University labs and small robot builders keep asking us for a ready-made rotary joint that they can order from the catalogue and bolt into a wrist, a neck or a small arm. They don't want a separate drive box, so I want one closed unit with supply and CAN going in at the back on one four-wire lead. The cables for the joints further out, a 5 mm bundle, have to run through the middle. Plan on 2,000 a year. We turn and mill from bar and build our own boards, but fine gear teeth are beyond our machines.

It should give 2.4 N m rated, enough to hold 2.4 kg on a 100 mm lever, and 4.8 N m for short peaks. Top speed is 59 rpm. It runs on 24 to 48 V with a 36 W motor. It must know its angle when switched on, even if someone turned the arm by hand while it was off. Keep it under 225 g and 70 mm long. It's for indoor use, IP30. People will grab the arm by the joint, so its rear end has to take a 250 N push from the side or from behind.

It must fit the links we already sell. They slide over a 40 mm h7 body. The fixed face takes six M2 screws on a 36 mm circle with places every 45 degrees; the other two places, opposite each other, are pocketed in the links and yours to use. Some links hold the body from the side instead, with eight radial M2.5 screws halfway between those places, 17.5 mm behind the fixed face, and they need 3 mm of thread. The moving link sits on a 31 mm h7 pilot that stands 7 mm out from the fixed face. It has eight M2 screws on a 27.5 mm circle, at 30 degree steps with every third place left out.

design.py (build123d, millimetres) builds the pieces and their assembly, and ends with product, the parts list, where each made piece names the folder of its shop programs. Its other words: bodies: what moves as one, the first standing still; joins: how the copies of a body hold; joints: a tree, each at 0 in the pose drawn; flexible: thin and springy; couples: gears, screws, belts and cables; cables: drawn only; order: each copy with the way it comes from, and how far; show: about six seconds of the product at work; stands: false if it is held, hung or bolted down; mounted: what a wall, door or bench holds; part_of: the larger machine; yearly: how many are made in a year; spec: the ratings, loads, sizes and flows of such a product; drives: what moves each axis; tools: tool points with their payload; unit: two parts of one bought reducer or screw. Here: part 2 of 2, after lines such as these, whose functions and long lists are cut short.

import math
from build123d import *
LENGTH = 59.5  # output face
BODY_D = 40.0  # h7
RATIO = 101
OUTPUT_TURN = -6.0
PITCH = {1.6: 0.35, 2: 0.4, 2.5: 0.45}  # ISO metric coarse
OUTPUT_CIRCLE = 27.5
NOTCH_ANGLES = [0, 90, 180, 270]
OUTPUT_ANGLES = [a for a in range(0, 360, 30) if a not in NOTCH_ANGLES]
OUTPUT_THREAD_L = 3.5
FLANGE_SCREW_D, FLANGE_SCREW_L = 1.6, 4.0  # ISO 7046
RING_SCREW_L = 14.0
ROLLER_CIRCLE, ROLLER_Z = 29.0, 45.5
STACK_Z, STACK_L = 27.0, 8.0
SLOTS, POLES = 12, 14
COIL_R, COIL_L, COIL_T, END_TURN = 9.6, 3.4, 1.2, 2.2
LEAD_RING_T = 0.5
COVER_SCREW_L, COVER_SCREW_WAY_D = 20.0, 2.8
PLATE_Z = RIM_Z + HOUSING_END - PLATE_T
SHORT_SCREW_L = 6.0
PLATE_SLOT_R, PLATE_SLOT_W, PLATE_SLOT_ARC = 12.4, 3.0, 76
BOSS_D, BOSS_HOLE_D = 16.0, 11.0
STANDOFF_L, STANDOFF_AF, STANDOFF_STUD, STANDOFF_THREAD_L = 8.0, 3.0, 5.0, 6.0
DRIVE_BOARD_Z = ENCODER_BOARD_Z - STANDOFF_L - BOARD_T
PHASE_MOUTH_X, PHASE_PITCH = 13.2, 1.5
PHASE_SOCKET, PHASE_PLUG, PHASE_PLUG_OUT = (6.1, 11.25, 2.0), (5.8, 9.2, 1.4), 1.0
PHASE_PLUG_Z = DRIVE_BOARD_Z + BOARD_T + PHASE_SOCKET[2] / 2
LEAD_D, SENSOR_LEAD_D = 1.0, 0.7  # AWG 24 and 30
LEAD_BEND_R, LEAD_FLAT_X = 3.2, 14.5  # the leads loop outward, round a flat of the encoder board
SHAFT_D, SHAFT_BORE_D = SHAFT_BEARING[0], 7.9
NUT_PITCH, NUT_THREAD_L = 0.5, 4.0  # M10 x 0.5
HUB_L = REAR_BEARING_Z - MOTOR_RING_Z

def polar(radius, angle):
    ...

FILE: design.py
def copies(name, last, first=1):
    return [f"{name}-{k}" for k in range(first, last + 1)]


def thread(d, start, end, male=False, at=(0, 0), pitch=None):
    return {"male": male, "d": d, "pitch": pitch or PITCH[d], "from": [*at, start], "to": [*at, end]}


def put(names, way, travel):
    return {"put": names, "from": way, "travel": travel}


def motor_lead(pin, d, colour):
    """From the plug out, forward round the encoder board, and in through the plate's slot to the winding."""
    y, start = (pin - 3) * PHASE_PITCH, PHASE_MOUTH_X + PHASE_PLUG_OUT
    loop, root = start + LEAD_BEND_R, math.sqrt(PLATE_SLOT_R ** 2 - y ** 2)
    way = [(loop, PHASE_PLUG_Z + LEAD_BEND_R), (loop, PLATE_Z - 2 * LEAD_BEND_R), (root, PLATE_Z), (root, LEAD_RING_Z)]
    return {"d": d, "finish": f"{colour} rubber",
            "through": [["housing", [start, y, PHASE_PLUG_Z], OUTWARD], *[["housing", [x, y, z], FRONT] for x, z in way]]}


FRONT, BEHIND, OUTWARD = [0, 0, 1], [0, 0, -1], [1, 0, 0]
AXIS = {"at": [0, 0, ROLLER_Z], "axis": [0, 0, 1]}
REDUCER = "strain wave reducer unit, size 8, 101:1, hat type, with crossed roller output bearing"
MOTOR = "frameless brushless motor 30 x 8, 24 to 48 V, 36 W, 0.024 N m/A"
SHAFT_BEARING_NAME = "ball bearing 6700-2RS, 10 x 15 x 4"
TUBE_BEARING_NAME = "ball bearing MR128-ZZ, 8 x 12 x 3.5"
CHAMPAGNE = "#cfc59c anodised aluminium"
ALUMINIUM = "aluminium 6061-T6"
MAGNET_COPIES = copies("Rotor magnet", POLES)
LEAD_RING_Z = STACK_Z - END_TURN - LEAD_RING_T

product = {
    "name": "Hollow strain wave robot joint, 40 mm, 101:1",
    "yearly": 2000,
    "pieces": {
        "Motor housing": {"folder": "motor_housing", "material": ALUMINIUM, "finish": CHAMPAGNE},
        "Rear cover": {"folder": "rear_cover", "material": ALUMINIUM, "finish": CHAMPAGNE},
        "Bearing plate": {"folder": "bearing_plate", "material": ALUMINIUM, "finish": "aluminium"},
        "Output flange": {"folder": "output_flange", "material": ALUMINIUM, "finish": "#c4c2bc anodised aluminium"},
        "Cable tube": {"folder": "cable_tube", "material": ALUMINIUM, "finish": "aluminium"},
        "Output hub": {"folder": "output_hub", "material": ALUMINIUM, "finish": "aluminium"},
        "Motor shaft": {"folder": "motor_shaft", "material": "alloy steel 42CrMo4", "finish": "steel",
                        "threads": [thread(SHAFT_D, 0, NUT_THREAD_L, male=True, pitch=NUT_PITCH)]},
        "Motor hub": {"folder": "motor_hub", "material": ALUMINIUM, "finish": "aluminium",
                      "threads": [thread(SHAFT_D, HUB_L, 0, pitch=NUT_PITCH)]},
        "Drive board": {"folder": "drive_board", "material": "FR4", "finish": "green"},
        "Encoder board": {"folder": "encoder_board", "material": "FR4", "finish": "green"},
        "Thermal pad": {"folder": "thermal_pad", "material": "silicone", "finish": "light blue rubber"},  # ceramic filled
        "Outer ring": {"bought": REDUCER, "material": "bearing steel 100Cr6", "finish": "blackened steel", "grams": 39},
        "Circular spline": {"bought": REDUCER, "material": "bearing steel 100Cr6", "finish": "steel", "grams": 25.5,
                            "threads": [thread(2, 0, -OUTPUT_THREAD_L, at=polar(OUTPUT_CIRCLE / 2, a)) for a in OUTPUT_ANGLES]
                            + [thread(FLANGE_SCREW_D, 0, -OUTPUT_THREAD_L, at=polar(OUTPUT_CIRCLE / 2, a)) for a in NOTCH_ANGLES]},
        "Crossed rollers": {"bought": REDUCER, "material": "bearing steel 100Cr6", "finish": "steel", "grams": 1.7},
        "Output seal": {"bought": REDUCER, "material": "rubber NBR", "finish": "black rubber", "grams": 0.2},
        "Flexspline": {"bought": REDUCER, "material": "alloy steel 42CrMo4", "finish": "steel", "grams": 8.9},
        "Wave cam": {"bought": REDUCER, "material": "steel C45", "finish": "steel", "grams": 3.5},
        "Flexible bearing": {"bought": REDUCER, "material": "bearing steel 100Cr6", "finish": "steel", "grams": 2.3},
        "Circlip": {"bought": "circlip DIN 471 10 x 1", "material": "spring steel", "finish": "blackened steel", "grams": 0.3, "flexible": True},
        "Shaft seal": {"bought": "shaft seal 9.5 x 14.3 x 2.4 (3/8 x 9/16 x 3/32 in), one lip", "material": "rubber NBR", "finish": "black rubber",
                       "grams": 0.5},
        "Stator": {"bought": MOTOR, "material": "electrical steel M270-35A", "finish": "dark grey steel", "grams": 16},  # insulated sheets, drawn as one
        "Winding": {"bought": MOTOR, "material": "copper", "finish": "copper", "grams": 7.7},
        "Winding thermistor": {"bought": "thermistor NTC 10 k, glass bead in an insulating sleeve", "material": "glass", "finish": "amber plastic", "grams": 0.03},
        "Rotor": {"bought": MOTOR, "material": "mild steel S235", "finish": "steel", "grams": 2.9},
        "Rotor magnet": {"bought": MOTOR, "material": "neodymium", "finish": "nickel", "grams": 0.26},
        "Shaft bearing inner": {"bought": SHAFT_BEARING_NAME, "material": "bearing steel 100Cr6", "finish": "steel", "grams": 0.6},
        "Shaft bearing outer": {"bought": SHAFT_BEARING_NAME, "material": "bearing steel 100Cr6", "finish": "steel", "grams": 1.3},
        "Tube bearing inner": {"bought": TUBE_BEARING_NAME, "material": "bearing steel 100Cr6", "finish": "steel", "grams": 0.3},
        "Tube bearing outer": {"bought": TUBE_BEARING_NAME, "material": "bearing steel 100Cr6", "finish": "steel", "grams": 0.7},
        "Wave washer": {"bought": "wave washer 14.6 x 12.6 x 0.2, 1.2 high, for a 15 mm bearing", "material": "spring steel", "finish": "blackened steel",
                        "grams": 0.07, "flexible": True},
        "Motor encoder ring": {"bought": "encoder ring magnet 19 x 15 x 1.5, bonded, 14 axial poles", "material": "neodymium", "finish": "dark grey",
                               "grams": 0.95},
        "Output encoder ring": {"bought": "encoder ring magnet 12 x 9 x 1.5, N35SH, diametral", "material": "neodymium", "finish": "nickel", "grams": 0.55},
        "Dowel": {"bought": "ISO2338 2x5"},
        "Cover dowel": {"bought": "ISO2338 1.5x5"},
        "Ring screw": {"bought": "cross recess pan head screw JIS B 1111 M2 x 14", "material": "bolt steel 23MnB4", "finish": "blackened steel",
                       "grams": 0.35, "threads": [thread(2, 0, -RING_SCREW_L, male=True)]},
        "Short screw": {"bought": "cross recess pan head screw JIS B 1111 M2 x 6", "material": "bolt steel 23MnB4", "finish": "zinc steel",
                        "grams": 0.2, "threads": [thread(2, 0, -SHORT_SCREW_L, male=True)]},
        "Cover screw": {"bought": "cross recess pan head screw JIS B 1111 M2 x 20, A2", "material": "stainless steel 304", "finish": "stainless steel",
                        "grams": 0.45, "threads": [thread(2, 0, -COVER_SCREW_L, male=True)]},  # not magnetic: it passes the encoders
        "Set screw": {"bought": "ISO4026 M2x3", "finish": "stainless steel"},
        "Socket screw": {"bought": "ISO4762 M2x16", "finish": "stainless steel"},
        "Flange screw": {"bought": "cross recess countersunk screw ISO 7046 M1.6 x 4", "material": "bolt steel 23MnB4", "finish": "blackened steel",
                         "grams": 0.06, "threads": [thread(FLANGE_SCREW_D, -1, -FLANGE_SCREW_L, male=True)]},
        "Standoff": {"bought": "hexagon standoff M2 x 8, male and female", "material": "brass C360", "finish": "brass", "grams": 0.48,
                     "threads": [thread(2, 0, -STANDOFF_STUD, male=True), thread(2, STANDOFF_L, STANDOFF_L - STANDOFF_THREAD_L)]},
        # The connectors are of a nylon that bears reflow, and their metal contacts and feet are drawn in one with it or left out
        "Power socket": {"bought": "socket Samtec Micro Mate T1M-04-F-S-V, 4 pins at 1.0 mm, 3.3 A", "material": "PA6", "finish": "ivory plastic",
                         "grams": 0.1},
        "Programming socket": {"bought": "socket X1002H-03L, 3 pins at 1.0 mm", "material": "PA6", "finish": "ivory plastic", "grams": 0.08},
        "Battery socket": {"bought": "socket X1002H-02L, 2 pins at 1.0 mm", "material": "PA6", "finish": "ivory plastic", "grams": 0.06},
        "Stacking socket": {"bought": "board socket 2 x 4 at 1.27 mm, 4.4 high", "material": "PA6", "finish": "black plastic", "grams": 0.15},
        "Stacking header": {"bought": "pin header 2 x 4 at 1.27 mm", "material": "PA6", "finish": "black plastic", "grams": 0.1},
        "Phase socket": {"bought": "socket Molex Pico-Lock 504050-0591, 5 pins at 1.5 mm, 3 A", "material": "PA6", "finish": "black plastic", "grams": 0.2},
        "Phase plug": {"bought": "keyed plug Molex Pico-Lock 504051-0501, 5 pins at 1.5 mm, 3 A", "material": "PA6", "finish": "black plastic", "grams": 0.12},
    },
    # Balls go with their outer rings, the rollers with the housing and the whole flexible bearing with the cam
    "bodies": {
        "housing": ["Motor housing-1"],
        "output": ["Output flange-1", "Circular spline-1", *copies("Flange screw", 4), "Cable tube-1", "Output hub-1", "Output encoder ring-1",
                   "Set screw-1", "Shaft seal-1", "Tube bearing inner-1"],
        "rotor": ["Motor shaft-1", "Rotor-1", *MAGNET_COPIES, *copies("Shaft bearing inner", 2), "Wave cam-1", "Flexible bearing-1", "Circlip-1",
                  "Motor hub-1", "Motor encoder ring-1"],
    },
    # Round seats are bonded with a retaining compound of medium strength, unless a remark names another glue
    "joins": [
        ["Stator-1", "Motor housing-1", "glue"],  # high-strength compound, joined and cured at 60 C, so that the warm housing doesn't pull it open
        ["Winding thermistor-1", "Winding-1", "glue"],
        ["Dowel-1", "Motor housing-1", "glue"],
        ["Cover dowel-1", "Motor housing-1", "glue"],
        ["Rotor-1", "Motor shaft-1", "glue"],
        ["Shaft bearing outer-1", "Motor housing-1", "glue"],  # takes the cam's thrust, 12 N either way; the rear outer ring floats
        ["Shaft bearing inner-1", "Motor shaft-1", "press"],
        ["Shaft bearing inner-2", "Motor shaft-1", "press"],
        ["Wave cam-1", "Motor shaft-1", "glue"],  # fills the play at the flat, which would be backlash
        ["Circlip-1", "Motor shaft-1", "snap"],
        ["Cable tube-1", "Output flange-1", "glue"],
        ["Shaft seal-1", "Output flange-1", "press"],
        ["Motor hub-1", "Motor shaft-1", "glue"],  # thread locker: the rotor turns both ways
        ["Motor encoder ring-1", "Motor hub-1", "glue"],
        ["Output encoder ring-1", "Output hub-1", "glue"],  # soft neutral-cure silicone
        ["Tube bearing outer-1", "Rear cover-1", "glue"],
        ["Thermal pad-1", "Rear cover-1", "glue"],  # its own adhesive face
        *[[f"{socket} socket-1", "Drive board-1", "solder"] for socket in ("Power", "Programming", "Battery", "Stacking", "Phase")],
        ["Stacking header-1", "Encoder board-1", "solder"],
        ["Phase plug-1", "Phase socket-1", "press"],  # held by its sprung contacts and its side latches
    ],
    "joints": [
        {"name": "output", "type": "hinge", "on": "housing", "moves": "output", **AXIS},
        {"name": "rotor", "type": "hinge", "on": "housing", "moves": "rotor", **AXIS},
    ],
    # The flexspline stands, so the circular spline gains 2 of its 202 teeth in each turn of the cam, the same way round.
    "couples": [{"follows": "rotor", "drive": "output", "ratio": RATIO, "between": ["Flexible bearing-1", "Circular spline-1"], "unit": True}],
    # 0.024 N m/A x 101 x 70%: 2.4 N m at 1.4 A, 4.8 N m at 2.8 A; 6,000 rpm / 101 = 59 rpm
    "drives": [{"joint": "output", "by": ["Stator-1", "Rotor-1"], "rated": 2.4, "peak": 4.8, "speed": 354, "brake": False}],
    "tools": [{"on": "Output flange-1", "at": [0, 0, LENGTH], "payload_kg": 2.4}],  # what the rated torque holds at 100 mm
    # Rails
    #   VBUS   24 to 48 V, through the 3.3 A power socket and a slow 2.5 A fuse; the robot's stop button cuts it.
    #          At rated torque and speed it carries 0.9 A at 24 V and 0.45 A at 48 V; stalled at peak torque, 0.7 A and 0.35 A.
    #          A start at peak torque ends at 2.5 A for some 20 ms. The controller works the supply current out from
    #          the three shunts and the duty cycles, and holds its rms over a second to 2 A.
    #          Braking returns 9 W at most. Above 54 V the controller adds flux current, and the winding takes it (16 W at 2.8 A).
    #          The clamp begins at 60 V and ends at 87 V; transistors, drivers, converter and capacitors bear 100 V
    #   +8V    0.15 A: step-down converter on the drive board; feeds the gate drivers
    #   +3V3   0.1 A: regulator from +8V; feeds controller, CAN transceiver, shunt amplifiers, both angle sensors and the turn counter
    #   VKEEP  3 V, under 50 uA: from +3V3, or from the 3.6 V cell on the battery socket through 1 k and a blocking diode;
    #          keeps the turn counter and the controller's backup registers alive, and is drawn on only while +3V3 is off
    # Loads
    #   Motor: six 100 V transistors on the drive board; three AWG 24 leads to the keyed plug, 3 A
    #   Winding thermistor: two leads in the same plug, to an input of the controller, which derates from 100 C and trips at 120 C
    #   Motor angle sensor and turn counter: the controller's serial bus, through the stacking connector
    #   Output angle sensor, bridge thermistor and two lamps: on the drive board. This version has no brake and no fan
    # The leads are 16 long behind the plate; 14 reach the plug when it is drawn out of its socket
    "cables": [motor_lead(1, LEAD_D, "yellow"), motor_lead(2, SENSOR_LEAD_D, "white"), motor_lead(3, LEAD_D, "red"),
               motor_lead(4, SENSOR_LEAD_D, "white"), motor_lead(5, LEAD_D, "black")],
    # Every screw and standoff goes in with thread locker; the flexspline's rim and the flange's spigot with sealant
    "order": [
        {"put": ["Motor housing-1"]},
        {"group": "stator", "steps": [{"put": ["Stator-1", "Winding-1"]}, put(["Winding thermistor-1"], FRONT, 14)]},
        put(["@stator"], BEHIND, 20),
        put(["Dowel-1", "Cover dowel-1"], BEHIND, 6),
        {"group": "rotor", "steps": [
            {"put": ["Motor shaft-1"]},
            put(["Rotor-1", *MAGNET_COPIES], BEHIND, 20),
            put(["Shaft bearing inner-2", "Shaft bearing outer-2"], BEHIND, 10),
            put(["Shaft bearing inner-1", "Shaft bearing outer-1"], FRONT, 18)]},
        put(["@rotor"], BEHIND, 38),
        put(["Wave washer-1"], BEHIND, 8),
        put(["Bearing plate-1"], BEHIND, 12),
        put(copies("Short screw", 3), BEHIND, 8),
        {"group": "motor encoder", "steps": [{"put": ["Motor hub-1"]}, put(["Motor encoder ring-1"], BEHIND, 3)]},
        put(["@motor encoder"], BEHIND, 10),  # tightened while the shaft's front end is still free to be held by its flat
        put(["Flexspline-1", "Outer ring-1", "Circular spline-1", "Output seal-1", "Crossed rollers-1"], FRONT, 18),
        put(copies("Socket screw", 2), FRONT, 18),
        put(copies("Ring screw", 8), FRONT, 18),
        put(["Wave cam-1", "Flexible bearing-1"], FRONT, 15),  # into the flexspline's toothed end, while the shaft turns slowly
        put(["Circlip-1"], FRONT, 6),
        {"group": "flange", "steps": [{"put": ["Output flange-1"]}, put(["Cable tube-1"], BEHIND, 6), put(["Shaft seal-1"], BEHIND, 52)]},
        put(["@flange"], FRONT, 60),
        put(copies("Flange screw", 4), FRONT, 8),
        {"group": "encoder board", "steps": [{"put": ["Encoder board-1"]}, put(["Stacking header-1"], BEHIND, 3)]},
        put(["@encoder board"], BEHIND, 15),
        put(copies("Standoff", 4), BEHIND, 8),
        {"group": "output encoder", "steps": [{"put": ["Output hub-1"]}, put(["Output encoder ring-1"], BEHIND, 10)]},
        put(["@output encoder"], BEHIND, 10),
        put(["Set screw-1"], [*polar(1, OUTPUT_TURN), 0], 5),
        {"group": "drive board", "steps": [
            {"put": ["Drive board-1"]},
            put(["Power socket-1", "Programming socket-1", "Battery socket-1"], BEHIND, 3),
            put(["Stacking socket-1", "Phase socket-1"], FRONT, 3)]},
        put(["@drive board"], BEHIND, 12),
        put(copies("Short screw", 7, 4), BEHIND, 8),
        put(["Phase plug-1"], OUTWARD, 6),
        {"group": "cover", "steps": [{"put": ["Rear cover-1"]}, put(["Tube bearing inner-1", "Tube bearing outer-1"], FRONT, 25),
                                     put(["Thermal pad-1"], FRONT, 22)]},
        put(["@cover"], BEHIND, 25),
        put(copies("Cover screw", 3), BEHIND, 22),
    ],
    "show": [{"move": {"output": 90}, "seconds": 1}, {"move": {"output": -90}, "seconds": 1.5}, {"move": {"output": 0}, "seconds": 1},
             {"move": {"output": 360}, "seconds": 1.33, "steady": True}, {"move": {"output": 180}, "seconds": 1.2}],
    "stands": False,
    "mounted": ["Motor housing-1"],
    "part_of": "robot arm",
    "spec": {"size": [BODY_D, BODY_D, LENGTH], "grams": 190, "volts": 48, "watts": 36,
             "ip": 30,  # the lamp holes are open, and the windows leave 1.1 round the sockets
             "mates": [["Circular spline-1", "PCD 27.5"], ["Motor housing-1", "PCD 36"], ["Motor housing-1", "M2.5"]],
             "loads": [{"joint": "output", "newton_metres": 4.8},
                       # A hand's full push on the cover, from the side and from behind
                       {"on": "Rear cover-1", "newtons": 250, "way": [-1, 0, 0], "at": [BODY_D / 2, 0, DRIVE_BOARD_Z]},
                       {"on": "Rear cover-1", "newtons": 250, "way": FRONT, "at": [BOSS_D / 2 - 1, 0, 0]}]},
}
